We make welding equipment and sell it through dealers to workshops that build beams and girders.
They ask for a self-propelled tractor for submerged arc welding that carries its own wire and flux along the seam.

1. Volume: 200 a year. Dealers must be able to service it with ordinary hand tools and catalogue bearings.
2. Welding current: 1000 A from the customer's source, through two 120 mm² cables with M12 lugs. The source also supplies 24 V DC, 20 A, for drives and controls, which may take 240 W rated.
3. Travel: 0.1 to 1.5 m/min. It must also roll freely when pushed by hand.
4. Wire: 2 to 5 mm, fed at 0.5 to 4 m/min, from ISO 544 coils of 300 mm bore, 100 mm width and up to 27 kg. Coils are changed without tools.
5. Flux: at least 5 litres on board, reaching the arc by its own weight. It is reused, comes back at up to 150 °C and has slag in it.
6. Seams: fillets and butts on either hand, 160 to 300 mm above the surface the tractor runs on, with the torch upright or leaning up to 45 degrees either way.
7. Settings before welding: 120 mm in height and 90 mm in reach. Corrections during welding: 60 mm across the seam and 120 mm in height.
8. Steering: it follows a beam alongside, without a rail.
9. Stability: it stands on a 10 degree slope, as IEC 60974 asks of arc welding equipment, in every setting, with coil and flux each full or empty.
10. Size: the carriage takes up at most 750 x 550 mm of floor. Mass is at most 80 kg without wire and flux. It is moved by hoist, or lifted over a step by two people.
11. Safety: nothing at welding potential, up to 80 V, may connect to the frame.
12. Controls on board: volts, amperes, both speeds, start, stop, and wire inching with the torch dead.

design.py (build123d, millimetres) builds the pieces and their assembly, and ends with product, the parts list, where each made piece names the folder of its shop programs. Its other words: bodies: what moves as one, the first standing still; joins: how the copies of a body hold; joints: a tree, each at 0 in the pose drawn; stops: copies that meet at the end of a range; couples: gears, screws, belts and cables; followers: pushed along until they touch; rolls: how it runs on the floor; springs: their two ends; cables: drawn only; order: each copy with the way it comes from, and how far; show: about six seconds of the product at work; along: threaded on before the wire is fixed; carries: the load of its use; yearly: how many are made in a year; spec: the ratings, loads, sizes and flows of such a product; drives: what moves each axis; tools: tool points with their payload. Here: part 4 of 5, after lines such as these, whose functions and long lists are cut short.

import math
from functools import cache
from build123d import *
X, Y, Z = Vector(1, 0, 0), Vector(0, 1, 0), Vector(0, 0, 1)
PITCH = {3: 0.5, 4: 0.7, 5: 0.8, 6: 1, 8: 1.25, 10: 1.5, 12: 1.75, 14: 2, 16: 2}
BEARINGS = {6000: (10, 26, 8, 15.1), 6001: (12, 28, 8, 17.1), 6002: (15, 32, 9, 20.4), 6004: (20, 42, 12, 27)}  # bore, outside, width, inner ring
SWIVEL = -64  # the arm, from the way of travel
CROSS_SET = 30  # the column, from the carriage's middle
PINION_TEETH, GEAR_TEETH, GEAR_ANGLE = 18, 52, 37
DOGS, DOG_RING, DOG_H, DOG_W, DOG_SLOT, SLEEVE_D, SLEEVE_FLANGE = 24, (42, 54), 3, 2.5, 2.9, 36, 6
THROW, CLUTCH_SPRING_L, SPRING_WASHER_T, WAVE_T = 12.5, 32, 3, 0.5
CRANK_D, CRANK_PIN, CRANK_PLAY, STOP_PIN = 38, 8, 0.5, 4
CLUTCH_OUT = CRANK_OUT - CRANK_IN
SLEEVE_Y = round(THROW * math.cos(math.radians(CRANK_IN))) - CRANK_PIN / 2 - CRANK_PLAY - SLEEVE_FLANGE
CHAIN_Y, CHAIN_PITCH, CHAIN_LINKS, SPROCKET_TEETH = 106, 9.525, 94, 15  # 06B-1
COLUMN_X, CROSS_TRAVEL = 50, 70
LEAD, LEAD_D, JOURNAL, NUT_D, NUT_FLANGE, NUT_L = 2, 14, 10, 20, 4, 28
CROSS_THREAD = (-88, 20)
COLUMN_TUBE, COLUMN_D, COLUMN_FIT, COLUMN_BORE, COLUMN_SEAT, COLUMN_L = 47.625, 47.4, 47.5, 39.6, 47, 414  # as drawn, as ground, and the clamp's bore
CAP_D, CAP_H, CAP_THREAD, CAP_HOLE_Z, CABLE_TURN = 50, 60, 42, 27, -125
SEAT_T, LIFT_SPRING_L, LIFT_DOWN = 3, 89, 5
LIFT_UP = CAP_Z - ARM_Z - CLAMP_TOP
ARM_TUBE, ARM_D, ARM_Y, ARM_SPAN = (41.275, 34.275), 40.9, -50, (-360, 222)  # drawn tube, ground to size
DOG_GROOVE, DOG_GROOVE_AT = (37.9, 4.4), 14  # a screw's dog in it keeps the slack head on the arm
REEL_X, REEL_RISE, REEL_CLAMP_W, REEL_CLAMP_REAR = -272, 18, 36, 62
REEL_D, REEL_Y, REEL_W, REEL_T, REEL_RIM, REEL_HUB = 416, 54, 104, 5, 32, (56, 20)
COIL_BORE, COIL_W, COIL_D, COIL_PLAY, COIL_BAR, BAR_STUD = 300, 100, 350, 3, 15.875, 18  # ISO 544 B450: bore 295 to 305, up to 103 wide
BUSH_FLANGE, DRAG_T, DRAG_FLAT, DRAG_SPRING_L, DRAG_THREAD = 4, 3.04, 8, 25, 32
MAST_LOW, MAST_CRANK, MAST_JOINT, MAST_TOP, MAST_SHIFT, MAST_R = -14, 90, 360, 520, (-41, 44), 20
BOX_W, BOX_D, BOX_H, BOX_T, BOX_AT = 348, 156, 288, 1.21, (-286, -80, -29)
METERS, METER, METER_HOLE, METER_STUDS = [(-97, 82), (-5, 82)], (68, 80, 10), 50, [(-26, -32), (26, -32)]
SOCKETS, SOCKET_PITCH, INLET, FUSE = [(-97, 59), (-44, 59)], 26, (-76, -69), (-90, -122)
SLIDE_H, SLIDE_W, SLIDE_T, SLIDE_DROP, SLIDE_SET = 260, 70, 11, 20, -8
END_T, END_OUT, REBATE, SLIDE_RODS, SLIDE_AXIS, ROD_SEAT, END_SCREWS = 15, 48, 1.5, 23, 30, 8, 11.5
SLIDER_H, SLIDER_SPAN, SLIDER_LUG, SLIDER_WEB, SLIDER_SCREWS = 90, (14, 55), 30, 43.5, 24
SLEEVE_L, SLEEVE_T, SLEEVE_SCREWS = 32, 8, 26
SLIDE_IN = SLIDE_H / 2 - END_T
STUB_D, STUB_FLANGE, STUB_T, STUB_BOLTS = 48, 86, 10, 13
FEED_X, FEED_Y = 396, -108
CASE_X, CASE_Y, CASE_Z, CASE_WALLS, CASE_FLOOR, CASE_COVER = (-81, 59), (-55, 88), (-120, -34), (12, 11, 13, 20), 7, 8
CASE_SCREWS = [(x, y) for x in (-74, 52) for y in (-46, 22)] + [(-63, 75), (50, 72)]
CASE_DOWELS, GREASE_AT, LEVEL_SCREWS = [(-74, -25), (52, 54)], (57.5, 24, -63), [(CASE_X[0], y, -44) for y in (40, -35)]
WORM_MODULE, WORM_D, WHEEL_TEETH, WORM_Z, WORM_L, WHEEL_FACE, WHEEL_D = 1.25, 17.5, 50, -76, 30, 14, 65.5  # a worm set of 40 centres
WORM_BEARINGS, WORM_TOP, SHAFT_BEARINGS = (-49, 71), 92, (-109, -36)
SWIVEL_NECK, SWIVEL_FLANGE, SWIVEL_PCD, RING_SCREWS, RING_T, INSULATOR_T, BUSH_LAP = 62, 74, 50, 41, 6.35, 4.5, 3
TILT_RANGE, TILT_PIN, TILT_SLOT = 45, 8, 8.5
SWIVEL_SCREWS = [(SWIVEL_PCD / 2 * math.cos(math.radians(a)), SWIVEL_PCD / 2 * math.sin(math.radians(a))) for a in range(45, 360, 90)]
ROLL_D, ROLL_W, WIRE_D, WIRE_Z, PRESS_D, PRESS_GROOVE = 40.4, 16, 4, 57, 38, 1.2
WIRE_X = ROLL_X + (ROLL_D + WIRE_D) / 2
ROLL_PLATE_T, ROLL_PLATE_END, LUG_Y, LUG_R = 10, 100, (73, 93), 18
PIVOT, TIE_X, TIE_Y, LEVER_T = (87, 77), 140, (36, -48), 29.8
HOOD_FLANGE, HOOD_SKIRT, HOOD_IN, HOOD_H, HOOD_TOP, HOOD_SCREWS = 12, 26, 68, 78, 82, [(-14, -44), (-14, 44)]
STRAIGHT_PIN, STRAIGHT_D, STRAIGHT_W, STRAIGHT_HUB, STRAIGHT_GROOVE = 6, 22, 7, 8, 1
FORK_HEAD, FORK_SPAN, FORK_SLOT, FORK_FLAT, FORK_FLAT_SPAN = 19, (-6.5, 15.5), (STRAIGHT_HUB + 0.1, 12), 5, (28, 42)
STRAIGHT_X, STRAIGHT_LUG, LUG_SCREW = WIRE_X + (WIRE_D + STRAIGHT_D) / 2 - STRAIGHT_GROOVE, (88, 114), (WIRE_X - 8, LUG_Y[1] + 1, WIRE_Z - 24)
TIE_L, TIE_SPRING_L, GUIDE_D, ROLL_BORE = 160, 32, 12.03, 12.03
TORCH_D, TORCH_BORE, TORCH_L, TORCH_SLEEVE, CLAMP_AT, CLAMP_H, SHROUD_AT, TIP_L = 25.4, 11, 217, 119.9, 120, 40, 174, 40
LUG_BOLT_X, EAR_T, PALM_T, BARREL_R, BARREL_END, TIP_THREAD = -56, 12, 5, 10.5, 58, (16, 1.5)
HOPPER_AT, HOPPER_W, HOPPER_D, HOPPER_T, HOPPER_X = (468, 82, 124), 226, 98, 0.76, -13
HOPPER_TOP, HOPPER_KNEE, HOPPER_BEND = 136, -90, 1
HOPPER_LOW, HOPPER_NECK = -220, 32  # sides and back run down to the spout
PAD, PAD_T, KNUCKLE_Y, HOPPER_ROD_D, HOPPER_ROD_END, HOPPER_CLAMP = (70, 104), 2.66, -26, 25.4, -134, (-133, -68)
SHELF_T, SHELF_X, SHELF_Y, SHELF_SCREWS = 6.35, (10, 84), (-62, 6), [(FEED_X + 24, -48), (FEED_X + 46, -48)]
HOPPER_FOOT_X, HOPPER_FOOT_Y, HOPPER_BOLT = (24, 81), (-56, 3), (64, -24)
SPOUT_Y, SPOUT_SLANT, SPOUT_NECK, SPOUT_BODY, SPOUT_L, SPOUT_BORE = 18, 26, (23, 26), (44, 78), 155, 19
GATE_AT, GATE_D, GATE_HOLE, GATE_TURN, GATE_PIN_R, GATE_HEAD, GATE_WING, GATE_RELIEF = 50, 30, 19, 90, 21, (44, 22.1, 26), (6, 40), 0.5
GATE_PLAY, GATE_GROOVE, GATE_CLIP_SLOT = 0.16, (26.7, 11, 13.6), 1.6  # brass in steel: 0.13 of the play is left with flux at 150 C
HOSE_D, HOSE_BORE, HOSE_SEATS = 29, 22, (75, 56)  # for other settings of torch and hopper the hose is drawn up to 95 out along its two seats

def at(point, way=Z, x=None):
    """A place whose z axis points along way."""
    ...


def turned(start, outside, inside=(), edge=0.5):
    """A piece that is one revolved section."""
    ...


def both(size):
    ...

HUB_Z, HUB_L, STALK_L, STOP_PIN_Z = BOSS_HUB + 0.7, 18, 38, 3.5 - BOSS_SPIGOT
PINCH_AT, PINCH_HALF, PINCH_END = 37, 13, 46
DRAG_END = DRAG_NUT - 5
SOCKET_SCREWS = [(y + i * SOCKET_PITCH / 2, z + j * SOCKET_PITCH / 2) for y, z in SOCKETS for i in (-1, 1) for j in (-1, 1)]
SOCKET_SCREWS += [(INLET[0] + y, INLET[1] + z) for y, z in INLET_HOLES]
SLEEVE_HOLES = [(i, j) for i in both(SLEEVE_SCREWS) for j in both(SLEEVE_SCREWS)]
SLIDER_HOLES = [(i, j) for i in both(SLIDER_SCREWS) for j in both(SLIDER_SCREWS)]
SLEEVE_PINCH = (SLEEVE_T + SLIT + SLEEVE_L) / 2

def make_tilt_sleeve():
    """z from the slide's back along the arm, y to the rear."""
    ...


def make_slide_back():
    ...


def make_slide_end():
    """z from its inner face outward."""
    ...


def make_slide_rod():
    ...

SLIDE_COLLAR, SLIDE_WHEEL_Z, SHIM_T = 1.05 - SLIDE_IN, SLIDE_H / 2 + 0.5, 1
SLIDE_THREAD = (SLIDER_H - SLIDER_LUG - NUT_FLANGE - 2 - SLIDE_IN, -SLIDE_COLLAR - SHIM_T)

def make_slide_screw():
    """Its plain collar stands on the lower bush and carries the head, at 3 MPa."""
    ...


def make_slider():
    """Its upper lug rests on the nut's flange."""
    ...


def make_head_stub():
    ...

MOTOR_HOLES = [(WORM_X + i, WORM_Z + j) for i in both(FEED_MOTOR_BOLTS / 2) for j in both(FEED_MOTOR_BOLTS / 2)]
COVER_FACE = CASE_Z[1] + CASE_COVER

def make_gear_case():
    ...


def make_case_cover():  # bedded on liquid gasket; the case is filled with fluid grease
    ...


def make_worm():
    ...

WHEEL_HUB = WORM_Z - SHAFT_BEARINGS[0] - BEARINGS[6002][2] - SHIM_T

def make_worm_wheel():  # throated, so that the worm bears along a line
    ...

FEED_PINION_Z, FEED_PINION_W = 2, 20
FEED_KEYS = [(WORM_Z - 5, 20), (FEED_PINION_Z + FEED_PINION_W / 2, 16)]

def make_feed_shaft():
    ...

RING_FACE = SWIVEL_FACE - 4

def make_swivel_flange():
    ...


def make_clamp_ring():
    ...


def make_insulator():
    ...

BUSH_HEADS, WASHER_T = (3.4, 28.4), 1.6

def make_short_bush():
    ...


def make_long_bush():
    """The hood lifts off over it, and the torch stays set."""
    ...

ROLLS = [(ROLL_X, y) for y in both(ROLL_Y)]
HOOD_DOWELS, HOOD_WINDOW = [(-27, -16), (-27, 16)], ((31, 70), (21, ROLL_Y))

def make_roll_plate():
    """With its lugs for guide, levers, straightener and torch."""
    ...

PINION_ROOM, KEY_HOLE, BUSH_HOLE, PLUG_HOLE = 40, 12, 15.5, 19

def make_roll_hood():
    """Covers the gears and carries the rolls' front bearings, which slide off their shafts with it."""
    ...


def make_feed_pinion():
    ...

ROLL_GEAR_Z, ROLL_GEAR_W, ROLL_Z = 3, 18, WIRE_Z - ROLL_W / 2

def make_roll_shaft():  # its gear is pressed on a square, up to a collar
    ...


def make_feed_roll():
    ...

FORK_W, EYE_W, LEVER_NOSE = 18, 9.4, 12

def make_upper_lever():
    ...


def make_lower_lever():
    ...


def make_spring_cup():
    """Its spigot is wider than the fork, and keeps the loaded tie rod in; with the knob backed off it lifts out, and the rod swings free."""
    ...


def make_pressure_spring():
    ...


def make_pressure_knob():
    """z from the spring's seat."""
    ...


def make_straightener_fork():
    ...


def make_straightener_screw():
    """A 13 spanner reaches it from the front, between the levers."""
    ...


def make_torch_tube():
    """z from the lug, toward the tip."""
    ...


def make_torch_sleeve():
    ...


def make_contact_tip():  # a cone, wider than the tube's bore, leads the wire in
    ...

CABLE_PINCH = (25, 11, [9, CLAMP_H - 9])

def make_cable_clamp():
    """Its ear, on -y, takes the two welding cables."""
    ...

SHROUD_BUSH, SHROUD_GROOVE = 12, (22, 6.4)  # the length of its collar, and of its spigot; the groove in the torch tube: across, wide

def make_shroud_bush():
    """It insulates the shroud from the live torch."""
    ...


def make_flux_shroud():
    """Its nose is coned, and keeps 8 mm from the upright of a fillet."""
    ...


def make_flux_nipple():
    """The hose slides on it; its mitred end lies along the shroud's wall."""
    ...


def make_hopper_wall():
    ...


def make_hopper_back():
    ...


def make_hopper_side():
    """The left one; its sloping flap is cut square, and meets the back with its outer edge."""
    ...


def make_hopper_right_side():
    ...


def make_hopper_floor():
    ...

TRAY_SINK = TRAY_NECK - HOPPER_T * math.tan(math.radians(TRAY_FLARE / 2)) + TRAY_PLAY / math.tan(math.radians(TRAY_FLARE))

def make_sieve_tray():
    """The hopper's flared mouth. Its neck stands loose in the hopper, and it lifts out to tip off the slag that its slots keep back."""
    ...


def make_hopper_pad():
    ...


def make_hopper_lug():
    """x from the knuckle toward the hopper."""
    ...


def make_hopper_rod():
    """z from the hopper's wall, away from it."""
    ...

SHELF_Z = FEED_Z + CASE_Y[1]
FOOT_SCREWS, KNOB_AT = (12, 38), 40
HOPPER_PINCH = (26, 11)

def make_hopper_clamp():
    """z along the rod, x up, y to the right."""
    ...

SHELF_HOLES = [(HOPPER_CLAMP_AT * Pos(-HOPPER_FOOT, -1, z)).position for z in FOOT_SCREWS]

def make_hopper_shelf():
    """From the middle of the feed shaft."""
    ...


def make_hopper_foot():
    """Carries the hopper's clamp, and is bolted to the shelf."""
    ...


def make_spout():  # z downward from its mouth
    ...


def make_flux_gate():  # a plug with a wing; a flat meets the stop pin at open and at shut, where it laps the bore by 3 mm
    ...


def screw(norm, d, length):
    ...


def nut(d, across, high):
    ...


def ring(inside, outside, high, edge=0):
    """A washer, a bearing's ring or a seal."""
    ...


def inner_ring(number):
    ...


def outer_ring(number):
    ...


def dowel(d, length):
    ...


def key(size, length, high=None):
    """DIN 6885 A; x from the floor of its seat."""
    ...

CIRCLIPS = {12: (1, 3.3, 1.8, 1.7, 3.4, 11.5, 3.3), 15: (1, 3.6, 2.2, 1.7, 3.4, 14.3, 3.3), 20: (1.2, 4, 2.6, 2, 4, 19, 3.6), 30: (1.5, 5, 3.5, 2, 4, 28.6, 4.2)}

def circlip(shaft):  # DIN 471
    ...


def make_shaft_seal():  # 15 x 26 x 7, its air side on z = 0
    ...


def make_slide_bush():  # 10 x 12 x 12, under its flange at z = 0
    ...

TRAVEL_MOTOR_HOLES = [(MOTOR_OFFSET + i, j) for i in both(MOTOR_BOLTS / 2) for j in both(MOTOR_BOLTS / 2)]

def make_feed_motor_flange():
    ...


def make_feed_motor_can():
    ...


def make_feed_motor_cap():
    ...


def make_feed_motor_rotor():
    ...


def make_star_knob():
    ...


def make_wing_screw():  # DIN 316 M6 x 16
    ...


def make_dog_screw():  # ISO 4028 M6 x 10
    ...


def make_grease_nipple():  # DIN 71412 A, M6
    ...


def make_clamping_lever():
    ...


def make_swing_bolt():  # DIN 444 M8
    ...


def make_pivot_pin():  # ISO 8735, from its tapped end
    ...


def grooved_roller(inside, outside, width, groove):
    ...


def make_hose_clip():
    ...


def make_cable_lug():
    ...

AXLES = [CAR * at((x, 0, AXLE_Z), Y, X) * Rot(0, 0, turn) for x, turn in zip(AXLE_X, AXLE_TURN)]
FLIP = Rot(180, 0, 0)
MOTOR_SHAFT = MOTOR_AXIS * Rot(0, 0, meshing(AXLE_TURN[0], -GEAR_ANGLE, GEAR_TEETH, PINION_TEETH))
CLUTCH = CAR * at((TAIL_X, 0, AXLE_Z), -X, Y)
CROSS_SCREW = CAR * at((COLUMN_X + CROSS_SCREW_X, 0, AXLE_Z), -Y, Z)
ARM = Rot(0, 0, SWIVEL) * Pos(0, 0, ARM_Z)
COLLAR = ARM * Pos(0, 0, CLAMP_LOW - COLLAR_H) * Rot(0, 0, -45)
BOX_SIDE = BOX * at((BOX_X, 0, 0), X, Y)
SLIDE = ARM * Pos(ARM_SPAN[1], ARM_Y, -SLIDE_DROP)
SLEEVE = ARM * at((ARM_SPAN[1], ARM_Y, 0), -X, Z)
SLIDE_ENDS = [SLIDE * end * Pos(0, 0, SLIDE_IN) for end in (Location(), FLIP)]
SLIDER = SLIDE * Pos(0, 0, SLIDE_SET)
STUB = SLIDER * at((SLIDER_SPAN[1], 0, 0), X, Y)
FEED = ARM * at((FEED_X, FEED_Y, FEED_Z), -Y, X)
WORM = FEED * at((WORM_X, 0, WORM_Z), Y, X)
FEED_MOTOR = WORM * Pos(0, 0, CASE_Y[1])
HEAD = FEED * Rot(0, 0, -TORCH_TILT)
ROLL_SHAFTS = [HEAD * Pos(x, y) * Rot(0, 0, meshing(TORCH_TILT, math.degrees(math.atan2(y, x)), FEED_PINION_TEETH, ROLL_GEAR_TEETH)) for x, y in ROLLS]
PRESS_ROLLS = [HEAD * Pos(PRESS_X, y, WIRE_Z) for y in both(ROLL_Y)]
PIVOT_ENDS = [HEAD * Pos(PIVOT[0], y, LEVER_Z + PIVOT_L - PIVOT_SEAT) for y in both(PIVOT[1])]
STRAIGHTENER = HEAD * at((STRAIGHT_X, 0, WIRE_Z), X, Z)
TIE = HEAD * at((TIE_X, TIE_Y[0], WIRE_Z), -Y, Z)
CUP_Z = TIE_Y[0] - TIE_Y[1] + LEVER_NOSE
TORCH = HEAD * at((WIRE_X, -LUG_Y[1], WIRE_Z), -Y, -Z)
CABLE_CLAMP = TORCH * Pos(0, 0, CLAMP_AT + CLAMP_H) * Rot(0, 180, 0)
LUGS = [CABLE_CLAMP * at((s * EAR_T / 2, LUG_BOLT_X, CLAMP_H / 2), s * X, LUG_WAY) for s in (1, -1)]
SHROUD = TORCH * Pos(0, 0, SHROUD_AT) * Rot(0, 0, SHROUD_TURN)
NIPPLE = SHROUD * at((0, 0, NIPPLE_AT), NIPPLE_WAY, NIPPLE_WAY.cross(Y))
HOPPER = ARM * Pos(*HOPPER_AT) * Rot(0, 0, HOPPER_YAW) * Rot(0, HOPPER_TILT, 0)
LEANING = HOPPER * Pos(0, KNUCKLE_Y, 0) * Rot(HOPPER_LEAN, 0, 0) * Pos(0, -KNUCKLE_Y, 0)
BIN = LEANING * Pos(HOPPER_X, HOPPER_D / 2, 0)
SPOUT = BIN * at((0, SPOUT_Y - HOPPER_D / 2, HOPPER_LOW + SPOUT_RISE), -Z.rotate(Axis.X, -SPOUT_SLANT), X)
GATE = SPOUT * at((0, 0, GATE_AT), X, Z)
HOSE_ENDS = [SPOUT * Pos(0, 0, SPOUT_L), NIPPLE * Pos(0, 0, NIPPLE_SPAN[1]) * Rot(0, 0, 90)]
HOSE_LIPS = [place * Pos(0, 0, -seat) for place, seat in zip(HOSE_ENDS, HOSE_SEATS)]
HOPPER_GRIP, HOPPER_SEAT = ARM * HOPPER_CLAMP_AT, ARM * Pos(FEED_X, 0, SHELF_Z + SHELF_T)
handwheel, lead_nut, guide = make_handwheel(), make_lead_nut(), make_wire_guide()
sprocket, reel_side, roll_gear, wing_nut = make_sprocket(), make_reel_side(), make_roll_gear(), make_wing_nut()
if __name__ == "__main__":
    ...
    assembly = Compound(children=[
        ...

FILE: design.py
        BOX_SIDE * at((*FUSE, -BOX_T), -Z) * nut(12, 15, 2.5),  # Panel nut-5
        SLEEVE * make_tilt_sleeve(),  # Tilt sleeve-1
        SLEEVE * at((PINCH_HALF, PINCH_AT, SLEEVE_PINCH), X) * screw("ISO4762", 8, 25),  # Pinch screw-6
        SLEEVE * at((0, -DOG_GROOVE[0] / 2 - 10.1, DOG_GROOVE_AT), -Y) * make_dog_screw(),  # Dog screw-1
        *[SLEEVE * Pos(x, y, SLEEVE_T) * screw("ISO4762", 6, 18) for x, y in SLEEVE_HOLES],  # Sleeve screw
        SLIDE * make_slide_back(),  # Slide back-1
        *[end * make_slide_end() for end in SLIDE_ENDS],  # Slide end
        *[end * at((0, y, END_T / 2), -X) * screw("ISO4762", 6, 20) for end in SLIDE_ENDS for y in both(END_SCREWS)],  # Slide screw bolt
        *[end * Pos(SLIDE_AXIS, 0, 0) * FLIP * make_slide_bush() for end in SLIDE_ENDS],  # Slide bush
        *[SLIDE * Pos(SLIDE_AXIS, y, 0) * make_slide_rod() for y in both(SLIDE_RODS)],  # Slide rod
        SLIDE * Pos(SLIDE_AXIS, 0, 0) * Rot(0, 0, -90) * make_slide_screw(),  # Slide screw-1
        SLIDE * Pos(SLIDE_AXIS, 0, SLIDE_THREAD[1]) * ring(10.06, 16, SHIM_T),  # Slide shim-1
        SLIDER * make_slider(),  # Slider-1
        SLIDER * Pos(SLIDE_AXIS, 0, SLIDER_H / 2 - SLIDER_LUG) * lead_nut,  # Lead nut-2
        STUB * make_head_stub(),  # Head stub-1
        *[STUB * Pos(x, y, STUB_T) * screw("ISO4017", 6, 20) for x, y in SLIDER_HOLES],  # Stub screw
        *[STUB * at((0, y, 9), -Z) * screw("ISO4762", 8, 40) for y in both(STUB_BOLTS)],  # Stub bolt
        FEED * make_gear_case(),  # Gear case-1
        FEED * at(GREASE_AT, X) * make_grease_nipple(),  # Grease nipple-1
        *[FEED * at(p, -X) * screw("ISO7380", 6, 10) for p in LEVEL_SCREWS],  # Level screw
        FEED * Pos(0, 0, CASE_Z[1]) * make_case_cover(),  # Case cover-1
        *[FEED * Pos(x, y, COVER_FACE - 5) * screw("ISO4762", 5, 12) for x, y in CASE_SCREWS],  # Case screw
        *[FEED * Pos(x, y, CASE_Z[1] - 9) * dowel(4, 16) for x, y in CASE_DOWELS],  # Dowel
        FEED * Pos(0, RING_SCREWS, CASE_Z[1]) * dowel(TILT_PIN, 14),  # Tilt pin-1
        WORM * make_worm(),  # Worm-1
        *[place * outer_ring(6002) for place in (WORM * Pos(0, 0, WORM_BEARINGS[1]), *[FEED * Pos(0, 0, z) for z in SHAFT_BEARINGS])],  # Case bearing outer
        *[place * inner_ring(6002) for place in (WORM * Pos(0, 0, WORM_BEARINGS[1]), *[FEED * Pos(0, 0, z) for z in SHAFT_BEARINGS])],  # Case bearing inner
        WORM * Pos(0, 0, WORM_BEARINGS[0]) * outer_ring(6001),  # Worm bearing outer-1
        WORM * Pos(0, 0, WORM_BEARINGS[0]) * inner_ring(6001),  # Worm bearing inner-1
        WORM * Pos(0, 0, WORM_BEARINGS[1] + 9) * circlip(15),  # Worm circlip-1
        FEED * Pos(0, 0, WORM_Z) * make_worm_wheel(),  # Worm wheel-1
        FEED * make_feed_shaft(),  # Feed shaft-1
        FEED * Pos(4.5, 0, FEED_KEYS[0][0]) * key(5, FEED_KEYS[0][1]),  # Wheel key-1
        FEED * Pos(0, 0, WORM_Z - WHEEL_HUB - SHIM_T) * ring(15.06, 21, SHIM_T),  # Wheel shim-1
        FEED * Pos(3.5, 0, FEED_KEYS[1][0]) * key(4, FEED_KEYS[1][1]),  # Pinion key-1
        FEED * Pos(0, 0, FEED_PINION_Z) * make_feed_pinion(),  # Feed pinion-1
        FEED * Pos(0, 0, FEED_PINION_Z + FEED_PINION_W) * circlip(12),  # Small circlip-2
        FEED * make_swivel_flange(),  # Swivel flange-1
        *[FEED * at((x, y, CASE_Z[1]), -Z) * screw("ISO4762", 5, 16) for x, y in SWIVEL_SCREWS],  # Swivel screw
        FEED * Pos(0, 0, -2) * FLIP * make_shaft_seal(),  # Shaft seal-1
        FEED_MOTOR * make_feed_motor_flange(),  # Feed motor flange-1
        FEED_MOTOR * Rot(0, 0, 180) * make_feed_motor_can(),  # Feed motor can-1
        FEED_MOTOR * make_feed_motor_cap(),  # Feed motor cap-1
        FEED_MOTOR * make_feed_motor_rotor(),  # Feed motor rotor-1
        *[FEED * at((x, CASE_Y[1] + 10, z), Y) * screw("ISO4762", 6, 20) for x, z in MOTOR_HOLES],  # Feed motor screw
        HEAD * Pos(0, 0, RING_FACE) * make_clamp_ring(),  # Clamp ring-1
        HEAD * make_insulator(),  # Insulator-1
        HEAD * make_roll_plate(),  # Roll plate-1
        HEAD * at(LUG_SCREW, Y) * screw("ISO7045", 4, 8),  # Lug screw-1
        HEAD * Pos(RING_SCREWS, 0, 0) * make_short_bush(),  # Short bush-1
        HEAD * Pos(RING_SCREWS, 0, BUSH_HEADS[0]) * ring(6.4, 12, WASHER_T),  # Tilt washer-1
        HEAD * Pos(RING_SCREWS, 0, BUSH_HEADS[0] + WASHER_T) * screw("ISO4762", 6, 30),  # Short tilt screw-1
        HEAD * Pos(-RING_SCREWS, 0, 0) * make_long_bush(),  # Long bush-1
        HEAD * Pos(-RING_SCREWS, 0, BUSH_HEADS[1]) * ring(6.4, 12, WASHER_T),  # Tilt washer-2
        HEAD * Pos(-RING_SCREWS, 0, BUSH_HEADS[1] + WASHER_T) * screw("ISO4762", 6, 55),  # Long tilt screw-1
        HEAD * make_roll_hood(),  # Roll hood-1
        *[HEAD * Pos(x, y, HOOD_H) * turned(-1.8, [(PLUG_HOLE + 0.15, 0), (24, 1.2, 22)], edge=0.3) for x, y in ROLLS],  # Hood plug
        *[HEAD * Pos(x, y, HOOD_SKIRT) * screw("ISO4762", 6, 35) for x, y in HOOD_SCREWS],  # Hood screw
        *[HEAD * Pos(x, y, -9) * dowel(4, 16) for x, y in HOOD_DOWELS],  # Dowel
        *[shaft * make_roll_shaft() for shaft in ROLL_SHAFTS],  # Roll shaft
        *[shaft * Pos(0, 0, -BEARINGS[6001][2]) * outer_ring(6001) for shaft in ROLL_SHAFTS],  # Roll bearing outer
        *[shaft * Pos(0, 0, -BEARINGS[6001][2]) * inner_ring(6001) for shaft in ROLL_SHAFTS],  # Roll bearing inner
        *[shaft * Pos(0, 0, HOOD_IN) * outer_ring(6000) for shaft in ROLL_SHAFTS],  # Hood bearing outer
        *[shaft * Pos(0, 0, HOOD_IN) * inner_ring(6000) for shaft in ROLL_SHAFTS],  # Hood bearing inner
        *[shaft * Pos(3.5, 0, WIRE_Z) * key(4, 12) for shaft in ROLL_SHAFTS],  # Small key
        *[shaft * Pos(0, 0, ROLL_GEAR_Z) * roll_gear for shaft in ROLL_SHAFTS],  # Roll gear
        *[shaft * Pos(0, 0, ROLL_Z) * make_feed_roll() for shaft in ROLL_SHAFTS],  # Feed roll
        *[shaft * Pos(0, 0, ROLL_Z + ROLL_W) * circlip(12) for shaft in ROLL_SHAFTS],  # Small circlip
        HEAD * Pos(*PIVOT, WIRE_Z) * make_upper_lever(),  # Upper lever-1
        HEAD * Pos(PIVOT[0], -PIVOT[1], WIRE_Z) * FLIP * make_lower_lever(),  # Lower lever-1
        *[place * make_pivot_pin() for place in PIVOT_ENDS],  # Lever pivot
        *[place * ring(6.4, 18, WASHER_T) for place in PIVOT_ENDS],  # Pivot washer
        *[place * Pos(0, 0, WASHER_T) * screw("ISO7380", 6, 10) for place in PIVOT_ENDS],  # Pivot screw
        *[place * grooved_roller(16.1, PRESS_D, ROLL_W, PRESS_GROOVE) for place in PRESS_ROLLS],  # Pressure roll
        *[place * Pos(0, 0, 0.05 - FORK_W / 2) * ring(10, 16, FORK_W - 0.1, 0.3) for place in PRESS_ROLLS],  # Pressure roll hub
        *[place * Pos(0, 0, -15) * dowel(10, 35) for place in PRESS_ROLLS],  # Roll pin
        TIE * make_swing_bolt(),  # Tie rod-1
        TIE * at((-15, 0, 0), X) * dowel(8, 35),  # Tie pin-1
        TIE * Pos(0, 0, CUP_Z) * make_spring_cup(),  # Spring cup-1
        TIE * Pos(0, 0, CUP_Z + 5) * make_pressure_spring(),  # Pressure spring-1
        TIE * Pos(0, 0, CUP_Z + 5 + TIE_SPRING_L) * make_pressure_knob(),  # Pressure knob-1
        STRAIGHTENER * make_straightener_fork(),  # Straightener fork-1
        STRAIGHTENER * at((0, 0, 0), X) * grooved_roller(10.6, STRAIGHT_D, STRAIGHT_W, STRAIGHT_GROOVE),  # Straightener roll-1
        STRAIGHTENER * at((-STRAIGHT_HUB / 2, 0, 0), X) * ring(STRAIGHT_PIN, 10.5, STRAIGHT_HUB, 0.3),  # Straightener hub-1
        STRAIGHTENER * at((-8, 0, 0), X) * dowel(STRAIGHT_PIN, 16),  # Straightener pin-1
        HEAD * at((STRAIGHT_LUG[1] - 9, 0, WIRE_Z), X) * make_straightener_screw(),  # Straightener screw-1
        HEAD * Pos(STRAIGHT_LUG[0] + 6, 0, WIRE_Z + FORK_FLAT + 8) * screw("ISO4026", 5, 8),  # Straightener lock-1
        *[HEAD * at((WIRE_X, y, WIRE_Z), Y) * guide for y in (LUG_Y[1], -LUG_Y[0])],  # Wire guide
        TORCH * make_torch_tube(),  # Torch tube-1
        TORCH * make_torch_sleeve(),  # Torch sleeve-1
        TORCH * Pos(0, 0, TORCH_L) * make_contact_tip(),  # Contact tip-1
        CABLE_CLAMP * make_cable_clamp(),  # Cable clamp-1
        *[CABLE_CLAMP * at((CABLE_PINCH[1], CABLE_PINCH[0], z), X) * screw("ISO4762", 6, 20) for z in CABLE_PINCH[2]],  # Cable clamp screw
        *[place * make_cable_lug() for place in LUGS],  # Cable lug
        LUGS[0] * Pos(0, 0, PALM_T) * screw("ISO4017", 12, 40),  # Lug bolt-1
        LUGS[1] * Pos(0, 0, PALM_T) * ring(13, 24, WAVE_T),  # Lug lock washer-1
        LUGS[1] * Pos(0, 0, PALM_T + WAVE_T) * nut(12, 18, 10.8),  # Lug nut-1
        SHROUD * make_shroud_bush(),  # Shroud bush-1
        SHROUD * make_flux_shroud(),  # Flux shroud-1
        NIPPLE * make_flux_nipple(),  # Flux nipple-1
        SHROUD * at((-SHROUD_GROOVE[0] / 2 - 16, 0, -SHROUD_BUSH / 2), -X, Z) * make_wing_screw(),  # Thumb screw-1
        ARM * Pos(FEED_X, 0, SHELF_Z) * make_hopper_shelf(),  # Hopper shelf-1
        *[ARM * Pos(x, y, SHELF_Z + SHELF_T - 0.14) * screw("ISO10642", 8, 16) for x, y in SHELF_SCREWS],  # Shelf screw
        HOPPER_SEAT * make_hopper_foot(),  # Hopper foot-1
        HOPPER_SEAT * Pos(*HOPPER_BOLT, SHELF_T) * ring(8.4, 24, 2),  # Hopper washer-1
        HOPPER_SEAT * Pos(*HOPPER_BOLT, SHELF_T + 2) * screw("ISO4017", 8, 16),  # Hopper bolt-1
        HOPPER_GRIP * make_hopper_clamp(),  # Hopper clamp-1
        *[ARM * at(p - Z * (SHELF_T - 0.09), -Z) * screw("ISO10642", 6, 16) for p in SHELF_HOLES],  # Hopper clamp screw
        HOPPER_GRIP * at((HOPPER_PINCH[1], HOPPER_PINCH[0], KNOB_AT), X) * make_star_knob(),  # Star knob-1
        HOPPER * at((0, 0, 0), -Y, X) * make_hopper_rod(),  # Hopper rod-1
        HOPPER * at((0, HOPPER_ROD_END, 0), -Y) * turned(-11, [(PLUG_HOLE + 0.15, 0), (HOPPER_ROD_D, 2), (HOPPER_ROD_D, 4, 20)]),  # Rod plug-1
        HOPPER * at((10, KNUCKLE_Y, 0), X, Z) * make_clamping_lever(),  # Clamping lever-1
        LEANING * at((0, KNUCKLE_Y, 0), -X, Y) * make_hopper_lug(),  # Hopper lug-1
        LEANING * at((HOPPER_X, 0, -4), -Y, X) * make_hopper_pad(),  # Hopper pad-1
        BIN * at((0, HOPPER_T - HOPPER_D / 2, 0), -Y, X) * make_hopper_wall(),  # Hopper wall-1
        BIN * make_hopper_back(),  # Hopper back-1
        BIN * make_hopper_side(),  # Hopper side-1
        BIN * make_hopper_right_side(),  # Hopper right side-1
        BIN * Pos(0, (HOPPER_NECK - HOPPER_D) / 2, HOPPER_LOW) * make_hopper_floor(),  # Hopper floor-1

        BIN * Pos(0, 0, HOPPER_TOP - TRAY_SINK) * make_sieve_tray(),  # Sieve tray-1
        SPOUT * make_spout(),  # Spout-1
        HOSE_LIPS[0] * ring(HOSE_BORE, HOSE_D, HOSE_SEATS[0]),  # Flux hose-1
        HOSE_LIPS[1] * ring(HOSE_BORE, HOSE_D, HOSE_SEATS[1]),  # Flux hose end-1
        *[place * Pos(0, 0, -16) * make_hose_clip() for place in HOSE_ENDS],  # Hose clip
        GATE * Pos(GATE_PIN_R, 0, SPOUT_BODY[0] / 2 - 7) * dowel(STOP_PIN, 14),  # Stop pin-2
        GATE * make_flux_gate(),  # Flux gate-1
        GATE * Pos(0, 0, -GATE_HEAD[1] - GATE_CLIP_SLOT) * circlip(GATE_D),  # Gate circlip-1
        GATE * Pos(0, 0, sum(GATE_GROOVE[1:]) / 2) * Torus(GATE_D / 2 - 0.83, 1),  # Gate ring-1
    ])


# ======================================================================== product
GREEN, BLACK, CAST_GREY, HOSE_GREY = "#17c590 paint", "#1c1c1e paint", "#b4b8bc paint", "#55534f rubber"
STEEL, SHEET, SHAFT, FREE_CUTTING, ALLOY = "mild steel S235", "steel DC01", "steel C45", "free-cutting steel 11SMnPb30", "aluminium 6061-T6"


def made(material, finish, *names, **more):
    return {name: {"folder": name.lower().replace(" ", "_"), "material": material, "finish": finish, **more} for name in names}


def bought(what, *names, **more):
    return {name: {"bought": what, **more} for name in names}


def thread(male, d, start, end, pitch=None):
    """Between two points, or two heights on the z axis."""
    start, end = [[0, 0, p] if isinstance(p, (int, float)) else list(p) for p in (start, end)]
    return {"male": male, "d": d, "pitch": pitch or PITCH[d], "from": start, "to": end}


def copies(name, *numbers):
    return [f"{name}-{k}" for k in numbers]


def span(name, first, last):
    return copies(name, *range(first, last + 1))


def one(*names):
    return [f"{name}-1" for name in names]


def bearing(name, number):
    return [f"{name} outer-{number}", f"{name} inner-{number}"]


def spot(place, *point):
    return list((place * Pos(*point)).position) if point else list(place.position)


def toward(place, way=Z):
    return list((place * Pos(way)).position - place.position)


def joint(name, kind, parent, moves, place, way=Z, **more):
    return {"name": name, "type": kind, "on": parent, "moves": moves, "at": spot(place), "axis": toward(place, way), **more}


def put(names, place=Location(), way=Z, travel=40, **more):
    return {"put": [names] if isinstance(names, str) else names, "from": toward(place, way), "travel": travel, **more}


def fanned(name, place, spots, lift):
    """Copies that come in from the side, each over its own spot."""
    return [{"put": [f"{name}-{k}"], "path": [toward(place, Z * lift), toward(place, Vector(*p).normalized() * 80)]} for k, p in enumerate(spots, 1)]


def group(name, *steps):
    return {"group": name, "steps": list(steps)}


def first(*names):
    return {"put": list(names)}


def cable(d, finish, *stations):
    """stations: (body, place, point) or (body, place, point, way); without a way it runs from the station before to the one after."""
    points = [Vector(*spot(s[1], *s[2])) for s in stations]
    through = []
    for k, s in enumerate(stations):
        way = Vector(*toward(s[1], s[3])) if len(s) > 3 else (points[k] - points[k - 1]).normalized() + (points[k + 1] - points[k]).normalized()
        through.append([s[0], list(points[k]), list(way.normalized())])
    return {"d": d, "finish": finish, "through": through}


WORLD = Location()
TRAVEL_RATIO = GEAR_TEETH / PINION_TEETH
SLIDE_RANGE = (SLIDER_H / 2 - SLIDE_IN - SLIDE_SET, SLIDE_IN - SLIDER_H / 2 - SLIDE_SET)
CROSS_RANGE = (-CROSS_TRAVEL / 2 - CROSS_SET, CROSS_TRAVEL / 2 - CROSS_SET)
KNUCKLE_RANGE = (-1.9, 68)  # until the spout meets the gear case, or the lever the clamp
SHROUD_RANGE = (-43.5, 81)  # between the two sides of the cable clamp
TRAVEL_MOTOR_NAME = "DC gear motor 24 V 60 W, double worm gearbox 300:1, 10 rpm, 5.8 N m"
FEED_MOTOR_NAME = "permanent magnet DC motor 24 V 120 W, 3000 rpm, 0.38 N m, 80 mm"
BUTTON_NAME = "industrial push button 22 mm, momentary, raised"
METER_NAME = "moving-coil panel meter 68 x 80, 0 to 100 V or 1200 A by shunt"
ROLLER_NAME = "grooved track roller 10 x 38 x 16, double-row ball bearing"
STRAIGHTENER_NAME = "grooved straightening roller 6 x 22 x 7, sealed ball bearing greased for life, 1.4 kN static"

pieces = {
    **made(SHEET, GREEN, "Deck", "Bottom cover", "Box shell", "Box lid", "Panel rail", "Hopper wall", "Hopper back", "Hopper side", "Hopper right side", "Hopper floor", "Sieve tray", "Hopper pad"),
    **made(STEEL, GREEN, "Near side", "Far side", "Rear doubler", "Front doubler", "Slide plate", "Hopper lug", "Spout"),
    **made(STEEL, "#45464a paint", "Bar bracket", "Bar angle", "Guide bar"),
    **made(STEEL, CAST_GREY, "Hopper shelf"),
    **made(STEEL, "#5b4f49 paint", "Riser flange", "Riser tube", "Hopper foot"),
    **made(STEEL, "zinc steel", "Motor hanger", "Clamp ring", "Spring seat", "Drag washer"),
    **made(STEEL, "chrome", "Handle", "Lower mast", "Arm"),
    **made(SHEET, BLACK, "Panel"),
    **made("aluminium 5052-H32", "aluminium", "Dial"),
    **made(ALLOY, "aluminium", "Bearing housing", "Wheel", "Cross saddle", "Box clamp", "Hopper rod", "Swivel flange", "Flux shroud", "Flux nipple"),
    **made(ALLOY, BLACK, "Mast clamp", "Tilt sleeve", "Slide back", "Slide end", "Slider", "Head stub", "Hopper clamp"),
    **made(ALLOY, CAST_GREY, "Case cover", "Roll hood", "Upper lever", "Lower lever"),
    **made("aluminium A356", GREEN, "Column foot"),
    **made("aluminium A356", BLACK, "Cross clamp"),
    **made("aluminium A356", CAST_GREY, "Gear case"),
    **made("aluminium A356", "aluminium", "Reel side"),
    **made("rubber NR", "black rubber", "Tyre"),
    **made(SHAFT, "steel", "Rear axle", "Front axle", "Travel pinion", "Clutch gear", "Dog sleeve", "Feed shaft", "Feed pinion", "Roll shaft"),
    **made("bearing steel 100Cr6", "steel", "Feed roll"),
    **made("hardened shaft steel", "steel", "Cross rod", "Slide rod"),
    **made("case-hardening steel 16MnCr5", "steel", "Worm", "Wire guide"),
    **made(FREE_CUTTING, "zinc steel", "Spring washer", "Clutch shaft", "Height collar", "Spring cup", "Straightener fork"),
    **made("brass C360", "#3a3a3c paint", "Shaft boss", "Clutch boss"),
    **made("spring steel", "zinc steel", "Clutch spring", "Lift spring", "Pressure spring", "Drag spring"),
    **made("phenolic laminate", "black plastic", "Insulator", "Short bush", "Long bush", "Roll gear", "Torch sleeve", "Shroud bush"),
    **made("acetal (POM)", "black plastic", "Reel bush"),
    **made("brass C360", "brass", "Flux gate"),
    **made("copper", "tinned", "Cable clamp"),
    **made("FR4", "green", "Control board"),
    **made("phosphor bronze", "bronze", "Lead nut", threads=[thread(False, LEAD_D, -NUT_FLANGE, NUT_L - NUT_FLANGE)]),
    **made(FREE_CUTTING, "steel", "Cross screw", threads=[thread(True, LEAD_D, *CROSS_THREAD)]),
    **made(FREE_CUTTING, "steel", "Slide screw", threads=[thread(True, LEAD_D, *SLIDE_THREAD)]),
    **made(FREE_CUTTING, "blackened steel", "Clutch hub", threads=[thread(False, 6, (0, 12.5, HUB_L / 2), (0, JOURNAL / 2, HUB_L / 2))]),
    **made(FREE_CUTTING, "blackened steel", "Clutch stalk", threads=[thread(True, 6, JOURNAL / 2, 15), thread(True, 6, STALK_L - 10, STALK_L)]),
    **made(STEEL, "chrome", "Column", threads=[thread(False, CAP_THREAD, COLUMN_L - 21, COLUMN_L, 1.5)]),
    **made(FREE_CUTTING, "chrome", "Column cap", threads=[thread(True, CAP_THREAD, -20, -4, 1.5), thread(False, 12, CAP_H - 23, CAP_H)]),
    **made(ALLOY, "aluminium", "Reel clamp", threads=[thread(False, 16, (REEL_CLAMP_REAR, REEL_RISE, REEL_CLAMP_W / 2), (REEL_CLAMP_REAR - 27, REEL_RISE, REEL_CLAMP_W / 2))]),
    **made(ALLOY, "aluminium", "Coil bar", threads=[thread(True, 8, REEL_W + 3, REEL_W + BAR_STUD)]),
    **made(SHAFT, "zinc steel", "Reel axle", threads=[thread(True, 16, ARM_Y + REEL_CLAMP_REAR - 24, ARM_Y + REEL_CLAMP_REAR - 4), thread(True, 12, DRAG_END + 3.5, DRAG_END + DRAG_THREAD)]),
    **made(FREE_CUTTING, "chrome", "Upper mast", threads=[thread(True, 8, MAST_TOP - MAST_JOINT + 2.5, MAST_TOP - MAST_JOINT + 14)]),
    **made("acetal (POM)", "black plastic", "Wire eye", threads=[thread(False, 8, 0, 17)]),
    **made("aluminium A356", CAST_GREY, "Roll plate", threads=[thread(False, 20, (WIRE_X, -LUG_Y[1], WIRE_Z), (WIRE_X, -LUG_Y[0], WIRE_Z), 1.5), thread(False, 14, (STRAIGHT_LUG[1], 0, WIRE_Z), (STRAIGHT_LUG[1] - 13, 0, WIRE_Z))]),
    **made(ALLOY, BLACK, "Pressure knob", threads=[thread(False, 8, 0, 20)]),
    **made(FREE_CUTTING, "blackened steel", "Straightener screw", threads=[thread(True, 14, 0, 10)]),
    **made("brass C360", "brass", "Torch tube", threads=[thread(True, 20, LUG_Y[0] - LUG_Y[1], -3.5, 1.5), thread(False, TIP_THREAD[0], TORCH_L - 20, TORCH_L, TIP_THREAD[1])]),
    **made("copper", "copper", "Contact tip", threads=[thread(True, TIP_THREAD[0], -16, -4, TIP_THREAD[1])]),
    **bought("ISO7045 M4x6", "Cover screw"), **bought("ISO7045 M4x8", "Panel screw", "Lug screw"), **bought("ISO7045 M3x6", "Board screw"), **bought("TAPPING 2.9x9.5", "Socket screw"),
    **bought("ISO7380 M5x12", "Housing screw", "Travel motor screw", "Clutch boss screw"), **bought("ISO7380 M5x10", "Cross boss screw"), **bought("ISO7380 M6x14", "Bracket screw"),
    **bought("ISO7380 M6x12", "Box screw"), **bought("ISO10642 M8x16", "Shelf screw"), **bought("ISO7380 M8x20", "Rod screw", "Reel screw"),
    **bought("ISO7380 M6x14", "Bar screw", finish="blackened steel"), **bought("ISO7089 M6", "Bar washer", finish="blackened steel"), **bought("ISO10642 M6x16", "Hopper clamp screw"), **bought("ISO10642 M8x25", "Plate screw"),
    **bought("ISO4017 M6x20", "Handle screw", "Stub screw"), **bought("ISO4017 M8x16", "End screw", "Hopper bolt"), **bought("ISO4017 M10x20", "Riser bolt"), **bought("ISO4017 M12x40", "Lug bolt"), **bought("ISO4017 M8x50", "Cleat screw"),
    **bought("ISO4762 M5x10", "Mast joint screw", finish="zinc steel"), **bought("ISO4762 M5x12", "Case screw", finish="blackened steel"), **bought("ISO4762 M5x16", "Swivel screw"), **bought("ISO4762 M5x8", "Hanger screw", finish="blackened steel"),
    **bought("ISO4762 M6x18", "Sleeve screw", finish="blackened steel"), **bought("ISO4762 M6x20", "Slide screw bolt", "Collar screw"), **bought("ISO4762 M6x20", "Feed motor screw", "Cable clamp screw", finish="zinc steel"),
    **bought("ISO4762 M6x30", "Short tilt screw"), **bought("ISO4762 M6x35", "Hood screw"), **bought("ISO4762 M6x55", "Long tilt screw"), **bought("ISO4762 M8x25", "Pinch screw", finish="blackened steel"),
    **bought("ISO4762 M8x30", "Column clamp screw", finish="blackened steel"), **bought("ISO4762 M8x40", "Stub bolt"), **bought("ISO4762 M10x35", "Foot bolt", finish="blackened steel"),
    **bought("ISO4026 M5x6", "Handwheel screw"), **bought("ISO4026 M5x8", "Straightener lock"), **bought("ISO4026 M6x6", "Sprocket screw", "Mast screw"), **bought("ISO4026 M8x8", "Mast clamp screw"), **bought("ISO4026 M8x10", "Foot screw"),
    **bought("ISO4032 M3", "Meter nut"), **bought("ISO4032 M10", "Foot nut"), **bought("ISO4032 M12", "Lug nut"), **bought("ISO7089 M6", "Tilt washer"), **bought("ISO7089 M10", "Riser washer"), **bought("DIN137 M10", "Wave washer"),
    **bought("DIN137 M8", "End lock washer"), **bought("DIN137 M12", "Lug lock washer"), **bought("CLINCH M4", "Clinch nut"), **bought("STANDOFF M3x8", "Standoff"),
    **bought("O-ring 26 x 2, FKM 75, to 200 C", "Gate ring", material="FKM rubber", finish="black rubber", grams=0.5),
    **bought("ISO2338 4x16", "Dowel"), **bought("ISO2338 4x14", "Stop pin"), **bought("ISO2338 8x14", "Tilt pin"), **bought("ISO2338 8x20", "Clutch pin"),
    **bought("ISO2338 8x35", "Tie pin"), **bought("ISO2338 8x50", "Reach pin"), **bought("ISO2338 10x35", "Roll pin"),
    **bought("BEARING 6004", "Axle bearing outer", "Axle bearing inner"), **bought("BEARING 6002", "Case bearing outer", "Case bearing inner"),
    **bought("BEARING 6001", "Roll bearing outer", "Roll bearing inner", "Worm bearing outer", "Worm bearing inner"), **bought("BEARING 6000", "Hood bearing outer", "Hood bearing inner"),
    **bought("large washer ISO 7093 M8", "End washer", "Hopper washer", material="steel", finish="zinc steel", grams=6),
    **{name: {"bought": f"shaft circlip DIN 471 {d} x {CIRCLIPS[d][0]}, groove {CIRCLIPS[d][5]} x {CIRCLIPS[d][0] + 0.1:.1f}", "material": "spring steel", "finish": "blackened spring steel", "grams": grams, "flexible": True}
       for name, d, grams in (("Axle circlip", 20, 1.308), ("Small circlip", 12, 0.496), ("Worm circlip", 15, 0.718), ("Gate circlip", GATE_D, 3.3))},
    **{name: {"bought": f"parallel key DIN6885 A {size}", "material": "steel C45", "finish": "steel", "grams": grams}
       for name, size, grams in (("Axle key", "6 x 6 x 20", 5.3), ("Feather key", "6 x 6 x 28", 7.5), ("Wheel key", "5 x 5 x 20", 3.7), ("Pinion key", "4 x 4 x 16", 1.9), ("Small key", "4 x 4 x 12", 1.4), ("Motor key", "4 x 4 x 12", 1.4), ("Arm key", "8 x 5 x 70, low form", 21))},
    **bought("sprocket 06B-1, 15 teeth, bore 20, keyway 6", "Sprocket", material="steel C45", finish="steel", grams=141, threads=[thread(False, 6, (0, 17, 12.5), (0, 10, 12.5))]),
    **bought(f"roller chain 06B-1, simplex, {CHAIN_LINKS} pitches", "Chain", material="steel", finish="grey steel", grams=368),
    **bought(TRAVEL_MOTOR_NAME, "Travel motor", material="aluminium", finish=BLACK, grams=1900, threads=[thread(False, 5, (x, y, 0), (x, y, -12)) for x, y in TRAVEL_MOTOR_HOLES]),
    **bought(TRAVEL_MOTOR_NAME, "Travel motor shaft", material="steel", finish="steel", grams=60),
    **bought(FEED_MOTOR_NAME, "Feed motor flange", "Feed motor cap", material="aluminium", finish=CAST_GREY, grams=240),
    **bought(FEED_MOTOR_NAME, "Feed motor can", material="steel", finish=BLACK, grams=1400),
    **bought(FEED_MOTOR_NAME, "Feed motor rotor", material="steel", finish="steel", grams=1000),
    **bought("throated worm wheel, 40 centres, module 1.25, 50 teeth, one start right-hand, bore 15 with keyway 5 to DIN 6885", "Worm wheel", material="bronze CuSn12", finish="bronze", grams=420),
    **bought("grease nipple M6, DIN 71412 A, straight", "Grease nipple", material="zinc steel", finish="zinc steel", grams=3.1, threads=[thread(True, 6, -5.5, 0)]),
    **bought("wrapped composite bush 15.875 x 18.26 x 19.05", "Saddle bush", material="mild steel strip with sintered bronze and PTFE lining", finish="tin-plated steel", grams=9),
    **bought("set screw with dog point and locking patch, ISO 4028 M6 x 10", "Dog screw", material="steel", finish="blackened steel", grams=1.3, threads=[thread(True, 6, 0, -7)]),
    **bought("star knob 63, M12 through bush, DIN 6336", "Reel nut", material="phenolic plastic with a steel bush", finish="black plastic", grams=85, threads=[thread(False, 12, 0, 26)]),
    **bought("wing nut M8, German form, span 39, steel", "Wing nut", material="mild steel", finish="zinc steel", grams=15.8, threads=[thread(False, 8, 0, 10)]),
    **bought("twin cable clamp DIN 3015-3, size 3, 2 x 20, with cover plate", "Cable cleat", material="pa6", finish="black plastic", grams=85),
    **bought("rotary shaft seal 15 x 26 x 7, type A, nbr", "Shaft seal", material="rubber", finish="black rubber", grams=5.5),
    **bought("flanged wrapped composite bush 10 x 12 x 12, flange 18", "Slide bush", material="mild steel strip with sintered bronze and PTFE lining", finish="tin-plated steel", grams=4),
    **bought("shim ring DIN 988 10 x 16 x 1", "Slide shim", material="steel", finish="steel", grams=1), **bought("shim ring DIN 988 15 x 21 x 1", "Wheel shim", material="steel", finish="steel", grams=1.3),
    **bought("lobed handwheel 63, bore 10, set screw M5", "Handwheel", material="phenolic plastic", finish="black plastic", grams=75, threads=[thread(False, 5, (12, 0, 10), (5, 0, 10))]),
    **bought("star knob 40, M8x20 stud, DIN 6336", "Star knob", material="pa6, glass-filled", finish="black plastic", grams=30, threads=[thread(True, 8, 0, -20)]),
    **bought("adjustable clamping lever M8 x 25, lever 92 mm, zinc", "Clamping lever", material="zinc die casting", finish="#38393b paint", grams=140, threads=[thread(True, 8, 0, -25)]),
    **bought("ball knob 20 mm, M6, black", "Ball knob", material="phenolic plastic", finish="black plastic", grams=5.3, threads=[thread(False, 6, 0, 11)]),
    **bought("wing screw DIN 316 M6 x 16", "Thumb screw", material="steel", finish="zinc steel", grams=15, threads=[thread(True, 6, 0, -16)]),
    **bought("eye bolt DIN580 M12, 340 kg, steel C15E, zinc-plated", "Lifting eye", material="forged steel C15E", finish="zinc steel", grams=163, threads=[thread(True, 12, -20.5, 0)]),
    **bought("swing bolt DIN 444 M8 x 160", "Tie rod", material="steel", finish="zinc steel", grams=72, threads=[thread(True, 8, TIE_L, TIE_L - 50)]),
    **bought("hardened dowel pin with internal thread M6, ISO 8735, 10 x 50", "Lever pivot", material="hardened steel", finish="steel", grams=28, threads=[thread(False, 6, 0, -10)]),
    **bought("hardened dowel pin ISO 8734, 6 x 16", "Straightener pin", material="hardened steel", finish="steel", grams=3.5),
    **bought("large washer ISO 7093 M6", "Pivot washer", material="steel", finish="zinc steel", grams=2.8), **bought("ISO7380 M6x10", "Pivot screw", "Level screw", finish="zinc steel"),
    **bought(ROLLER_NAME, "Pressure roll", material="bearing steel", finish="steel", grams=95), **bought(ROLLER_NAME, "Pressure roll hub", material="bearing steel", finish="steel", grams=17),
    **bought(STRAIGHTENER_NAME, "Straightener roll", material="bearing steel", finish="steel", grams=10), **bought(STRAIGHTENER_NAME, "Straightener hub", material="bearing steel", finish="steel", grams=3.5),
    **bought("tubular cable lug 120 mm2, M12", "Cable lug", material="copper", finish="tinned", grams=70),
    **{name: {"bought": "smooth-bore silicone hose 22 x 29, 210 long, to 200 C", "material": "silicone rubber", "finish": HOSE_GREY, "grams": grams}
       for name, grams in (("Flux hose", 37), ("Flux hose end", 31))},  # its two ends; the run between them is the last of the cables
    **bought("spring band hose clip DIN 3021, 29 x 12", "Hose clip", material="spring steel", finish="zinc steel", grams=12),
    **bought("flat blanking plug for a 19 mm hole", "Hood plug", material="pa66", finish="grey plastic", grams=1),
    **bought("round end plug 25.4 for a 19 mm bore", "Rod plug", material="pa66", finish="black plastic", grams=3),
    **bought("rubber grommet for a 12 mm hole, 7 mm cable", "Grommet", material="rubber", finish="black rubber", grams=1),
    **bought("coil of submerged arc wire 4 mm, bore 300, part used", "Wire coil", material="steel", finish="copper", grams=14000, prop=True),
    **bought(METER_NAME, "Meter", material="abs", finish="white plastic", grams=80, threads=[thread(True, 3, (x, y, 0), (x, y, -10)) for x, y in METER_STUDS]),
    **bought(METER_NAME, "Meter glass", material="acrylic", finish="clear", grams=11), **bought(METER_NAME, "Meter pointer", material="aluminium", finish="#55565a paint", grams=1),
    **bought("rotary potentiometer 24 mm, 10k linear, knurled shaft, M8", "Potentiometer", material="zinc steel", finish="zinc steel", grams=22, threads=[thread(True, 8, 1, 8, 0.75)]),
    **bought("panel nut M8 x 0.75", "Potentiometer nut", material="brass", finish="nickel", grams=1.5, threads=[thread(False, 8, 0, 2.5, 0.75)]),
    **bought("panel nut M12 x 1", "Panel nut", material="brass", finish="blackened steel", grams=2, threads=[thread(False, 12, 0, 2.5, 1)]),
    **bought("push-on control knob for a knurled 6 mm shaft, 32 x 26, skirt 38, black", "Dial knob", material="phenolic plastic", finish="black plastic", grams=18),
    **bought(BUTTON_NAME, "Button barrel", material="pa66", finish="#4a4a4c plastic", grams=12, threads=[thread(True, 22, -1, -14, 1.5)]),
    **bought(BUTTON_NAME, "Inching button", material="pc", finish="white plastic", grams=3), **bought(BUTTON_NAME, "Stop button", material="pc", finish="#e8492f plastic", grams=3),
    **bought(BUTTON_NAME, "Start button", material="pc", finish="#1f8a5c plastic", grams=3),
    **bought("contact block 2 NO + 2 NC, 10 A, with ring nut M22", "Contact block", material="pa66", finish="grey plastic", grams=30, threads=[thread(False, 22, 0, -8, 1.5)]),
    **bought("panel toggle switch, 12 mm bush, two poles, three positions, 15 A", "Toggle switch", material="brass", finish="#48494b paint", grams=31, threads=[thread(True, 12, 0.5, 12, 1)]),
    **bought("keyed circular panel socket, square flange 34, 4 poles, 25 A", "Motor socket", material="aluminium", finish="#77786c paint", grams=30, threads=[thread(True, 24, 8, 20, 1.5)]),
    **bought("keyed circular cable plug with cable clamp, 4 poles, 25 A", "Motor plug", material="aluminium", finish="#77786c paint", grams=60, threads=[thread(False, 24, 8, 20, 1.5)]),
    **bought("keyed circular panel socket 28 mm, round flange, 14 poles, 24 V 25 A", "Control socket", material="zinc", finish="nickel", grams=50, threads=[thread(True, 30, 6, 18, 1.5)]),
    **bought("keyed circular cable plug 28 mm, 14 poles, 25 A", "Control plug", material="zinc", finish="#4b5d6b paint", grams=80, threads=[thread(False, 30, 6, 18, 1.5)]),
    **bought("panel fuse holder M12, 20 A, with fuse 6.3 x 32, 16 A slow", "Fuse holder", material="phenolic plastic", finish="black plastic", grams=9, threads=[thread(True, 12, -12, 0, 1)]),
}


def axle_parts(k):
    """What turns with the rear (0) or front (1) axle."""
    ends = (2 * k + 1, 2 * k + 2)
    return [c for name in ("Axle bearing inner", "Axle circlip", "Wheel", "Tyre", "End washer", "End lock washer", "End screw") for c in copies(name, *ends)] + span("Axle key", 3 * k + 1, 3 * k + 3) + [f"Sprocket-{k + 1}", f"Sprocket screw-{k + 1}"]


def roll_parts(k):
    return [f"{name}-{k}" for name in ("Roll shaft", "Roll bearing inner", "Hood bearing inner", "Roll gear", "Feed roll", "Small key")] + [f"Small circlip-{k + 2}"]


PANEL_PARTS = {"Meter": 2, "Meter glass": 2, "Meter pointer": 2, "Meter nut": 4, "Dial": 3, "Potentiometer": 3, "Potentiometer nut": 3, "Dial knob": 3, "Button barrel": 4, "Inching button": 2, "Contact block": 4,
               "Toggle switch": 4, "Panel nut": 5, "Motor socket": 2, "Socket screw": len(SOCKET_SCREWS), "Motor plug": 2, "Box screw": 4, "Panel rail": 2, "Clinch nut": 8, "Panel screw": 8, "Standoff": 6, "Board screw": 6, "Box clamp": 2,
               "Cable cleat": 2, "Cleat screw": 2}
HOPPER_SHEETS = one("Hopper wall", "Hopper back", "Hopper side", "Hopper right side")
bodies = {
    "carriage": one("Deck"),
    "rear axle": one("Rear axle", "Feather key", "Spring washer", "Clutch gear", "Clutch spring") + span("Axle circlip", 5, 7) + axle_parts(0),
    "front axle": one("Front axle") + axle_parts(1),
    "travel pinion": one("Travel motor shaft", "Motor key", "Travel pinion", "Small circlip"),
    "dog sleeve": one("Dog sleeve"),
    "clutch handle": one("Clutch shaft", "Clutch pin", "Stop pin", "Clutch hub", "Clutch stalk", "Ball knob", "Wave washer"),
    "cross screw": one("Cross screw", "Handwheel", "Handwheel screw"),
    "column": one("Cross saddle", "Lead nut", "Slide plate", "Riser tube", "Column foot", "Foot screw", "Column", "Column cap", "Grommet", "Lifting eye", "Spring seat", "Lift spring") + copies("Riser flange", 1, 2)
    + [c for name in ("Saddle bush", "Plate screw", "Riser washer", "Riser bolt", "Foot bolt", "Foot nut") for c in span(name, 1, 4)],
    "height collar": one("Height collar", "Collar screw"),
    "cross clamp": one("Cross clamp", "Pinch screw") + copies("Column clamp screw", 1, 2),
    "arm": one("Arm", "Arm key", "Reach pin", "Reel clamp", "Reel axle", "Drag washer", "Drag spring", "Reel nut", "Mast clamp", "Mast clamp screw", "Mast screw", "Lower mast", "Upper mast", "Mast joint screw", "Wire eye", "Box shell", "Box lid", "Control board", "Panel",
               "Stop button", "Start button", "Control socket", "Control plug", "Fuse holder") + ["Reach pin-2"] + span("Pinch screw", 2, 5)
    + [c for name, count in PANEL_PARTS.items() for c in span(name, 1, count)],
    "reel": one("Wire coil") + copies("Reel side", 1, 2) + copies("Reel bush", 1, 2) + span("Coil bar", 1, 4) + span("Reel screw", 1, 4) + span("Wing nut", 1, 4),
    "slide": one("Tilt sleeve", "Dog screw", "Slide back") + ["Pinch screw-6"] + span("Sleeve screw", 1, 4) + span("Slide screw bolt", 1, 4) + [c for name in ("Slide end", "Slide bush", "Slide rod") for c in copies(name, 1, 2)],
    "slide screw": one("Slide screw", "Slide shim") + copies("Handwheel", 2, 3) + copies("Handwheel screw", 2, 3),
    "gear case": one("Slider", "Head stub", "Gear case", "Case cover", "Worm bearing outer", "Swivel flange", "Shaft seal", "Feed motor flange", "Feed motor can", "Feed motor cap", "Hopper shelf", "Hopper clamp", "Star knob",
                     "Hopper foot", "Hopper washer", "Hopper bolt", "Tilt pin", "Grease nipple") + ["Lead nut-2"] + copies("Dowel", 1, 2) + span("Case bearing outer", 1, 3) + span("Case screw", 1, 6)
    + [c for name in ("Stub screw", "Swivel screw", "Feed motor screw") for c in span(name, 1, 4)] + [c for name in ("Stub bolt", "Level screw", "Shelf screw", "Hopper clamp screw") for c in copies(name, 1, 2)],
    "hopper rod": one("Hopper rod", "Rod plug"),
    "hopper": one("Clamping lever", "Hopper lug", "Hopper pad", "Hopper floor", "Spout", "Flux hose", "Hose clip") + ["Stop pin-2"] + HOPPER_SHEETS,
    "sieve": one("Sieve tray"),
    "flux gate": one("Flux gate", "Gate circlip", "Gate ring"),
    "worm": one("Worm", "Feed motor rotor", "Worm circlip", "Case bearing inner", "Worm bearing inner"),
    "feed shaft": one("Feed shaft", "Worm wheel", "Wheel key", "Wheel shim", "Pinion key", "Feed pinion") + ["Small circlip-2"] + copies("Case bearing inner", 2, 3),
    "roll head": one("Clamp ring", "Insulator", "Roll plate", "Short bush", "Short tilt screw", "Long bush", "Long tilt screw", "Roll hood", "Upper lever", "Lower lever", "Tie rod", "Tie pin", "Spring cup", "Pressure spring", "Pressure knob",
                     "Straightener fork", "Straightener hub", "Straightener pin", "Straightener screw", "Straightener lock", "Torch tube", "Torch sleeve", "Contact tip", "Cable clamp", "Lug bolt", "Lug lock washer", "Lug nut", "Lug screw")
    + copies("Dowel", 3, 4) + [c for name in ("Hood screw", "Tilt washer", "Hood bearing outer", "Roll bearing outer", "Hood plug", "Lever pivot", "Pivot washer", "Pivot screw", "Pressure roll hub", "Roll pin", "Wire guide", "Cable clamp screw", "Cable lug") for c in copies(name, 1, 2)],
    "shroud": one("Flux shroud", "Shroud bush", "Flux nipple", "Thumb screw", "Flux hose end") + ["Hose clip-2"],
    "lower roll": roll_parts(1),
    "upper roll": roll_parts(2),
    "lower pressure roll": ["Pressure roll-1"],
    "upper pressure roll": ["Pressure roll-2"],
    "straightener roll": one("Straightener roll"),
}

joins = [
    *[[a, b, "weld"] for a, b in (("Deck-1", "Near side-1"), ("Deck-1", "Far side-1"), ("Rear doubler-1", "Deck-1"), ("Front doubler-1", "Deck-1"), ("Riser tube-1", "Riser flange-1"), ("Riser tube-1", "Riser flange-2"), ("Panel rail-1", "Box shell-1"), ("Panel rail-2", "Box shell-1"),
                                  ("Hopper pad-1", "Hopper wall-1"), ("Hopper lug-1", "Hopper pad-1"), ("Spout-1", "Hopper floor-1"), ("Flux nipple-1", "Flux shroud-1"))],
    *[[wall, side, "weld"] for wall in HOPPER_SHEETS[:2] for side in HOPPER_SHEETS[2:]],
    *[[sheet, "Hopper floor-1", "weld"] for sheet in HOPPER_SHEETS],
    *[[f"{part}-{k}", f"Meter-{k}", "glue"] for part in ("Meter glass", "Meter pointer") for k in (1, 2)],
    *[[f"Tyre-{k}", f"Wheel-{k}", "glue"] for k in range(1, 5)],
    *[[f"Axle bearing outer-{k}", f"Bearing housing-{k}", "press"] for k in range(1, 5)],
    *[[a, b, "press"] for a, b in (
        ("Clutch pin-1", "Clutch shaft-1"), ("Lead nut-1", "Cross saddle-1"), ("Lead nut-2", "Slider-1"), ("Column-1", "Column foot-1"), ("Grommet-1", "Column cap-1"), ("Rod plug-1", "Hopper rod-1"), ("Dowel-1", "Gear case-1"),
        ("Dowel-2", "Gear case-1"), ("Tilt pin-1", "Case cover-1"), ("Dowel-3", "Roll plate-1"), ("Dowel-4", "Roll plate-1"), ("Shaft seal-1", "Swivel flange-1"), ("Roll pin-1", "Lower lever-1"), ("Roll pin-2", "Upper lever-1"),
        ("Tie pin-1", "Upper lever-1"), ("Straightener pin-1", "Straightener fork-1"), ("Wire guide-1", "Roll plate-1"), ("Wire guide-2", "Torch tube-1"), ("Worm bearing outer-1", "Gear case-1"),
        ("Hood bearing outer-1", "Roll hood-1"), ("Hood bearing outer-2", "Roll hood-1"), ("Stop pin-1", "Clutch shaft-1"), ("Stop pin-2", "Spout-1"), ("Arm key-1", "Arm-1"), ("Shroud bush-1", "Flux shroud-1"))],
    *[[f"{a}-{k}", f"{b}-{k}", "press"] for a, b, count in (("Reel bush", "Reel side", 2), ("Roll gear", "Roll shaft", 2), ("Slide bush", "Slide end", 2), ("Dial knob", "Potentiometer", 3)) for k in range(1, count + 1)],
    *[[f"Clinch nut-{k}", sheet, "press"] for k, sheet in enumerate(copies("Panel rail", 1, 1, 2, 2) + ["Box lid-1"] * 4, 1)],
    *[[f"{a}-{k}", b, "press"] for a, b in (("Lever pivot", "Roll plate-1"), ("Hood plug", "Roll hood-1"), ("Reach pin", "Arm-1")) for k in (1, 2)],
    *[[post, "Box shell-1", "press"] for post in span("Standoff", 1, 6)],
    *[[bush, "Cross saddle-1", "press"] for bush in span("Saddle bush", 1, 4)],
    *[[clamp, "Arm-1", "clamp"] for clamp in ("Box clamp-1", "Box clamp-2", "Reel clamp-1")],
    ["Gate circlip-1", "Flux gate-1", "snap"],  # it springs into its groove, and grips it by 0.7
    ["Cable clamp-1", "Torch tube-1", "clamp"], ["Flux hose-1", "Spout-1", "press"], ["Flux hose end-1", "Flux nipple-1", "press"], ["Hose clip-1", "Flux hose-1", "clamp"], ["Hose clip-2", "Flux hose end-1", "clamp"],
]

joints = [
    joint("travel", "hinge", "carriage", "rear axle", AXLES[0]),
    joint("front axle", "hinge", "carriage", "front axle", AXLES[1]),
    joint("travel pinion", "hinge", "carriage", "travel pinion", MOTOR_SHAFT),
    joint("clutch", "hinge", "carriage", "clutch handle", CLUTCH, range=[CLUTCH_OUT, 0], holds_by=["Wave washer-1", "Clutch boss-1"]),
    joint("dog sleeve", "slide", "rear axle", "dog sleeve", AXLES[0], range=[-THROW - CRANK_PIN / 2 - SLEEVE_FLANGE - SLEEVE_Y, 0]),
    joint("cross handwheel", "hinge", "carriage", "cross screw", CROSS_SCREW, range=[360 * mm / LEAD for mm in CROSS_RANGE]),
    joint("cross slide", "slide", "carriage", "column", WORLD, Y, range=list(CROSS_RANGE)),
    joint("height collar", "turn-slide", "column", "height collar", COLLAR, range={"slide": [-LIFT_DOWN, LIFT_UP], "turn": [-180, 180]}, holds_by=["Height collar-1", "Column-1"]),
    joint("column", "turn-slide", "column", "cross clamp", ARM, range={"slide": [-LIFT_DOWN, LIFT_UP], "turn": [-90 - SWIVEL, 90 - SWIVEL]}, holds_by=["Cross clamp-1", "Column-1"]),  # only the cables end its turn
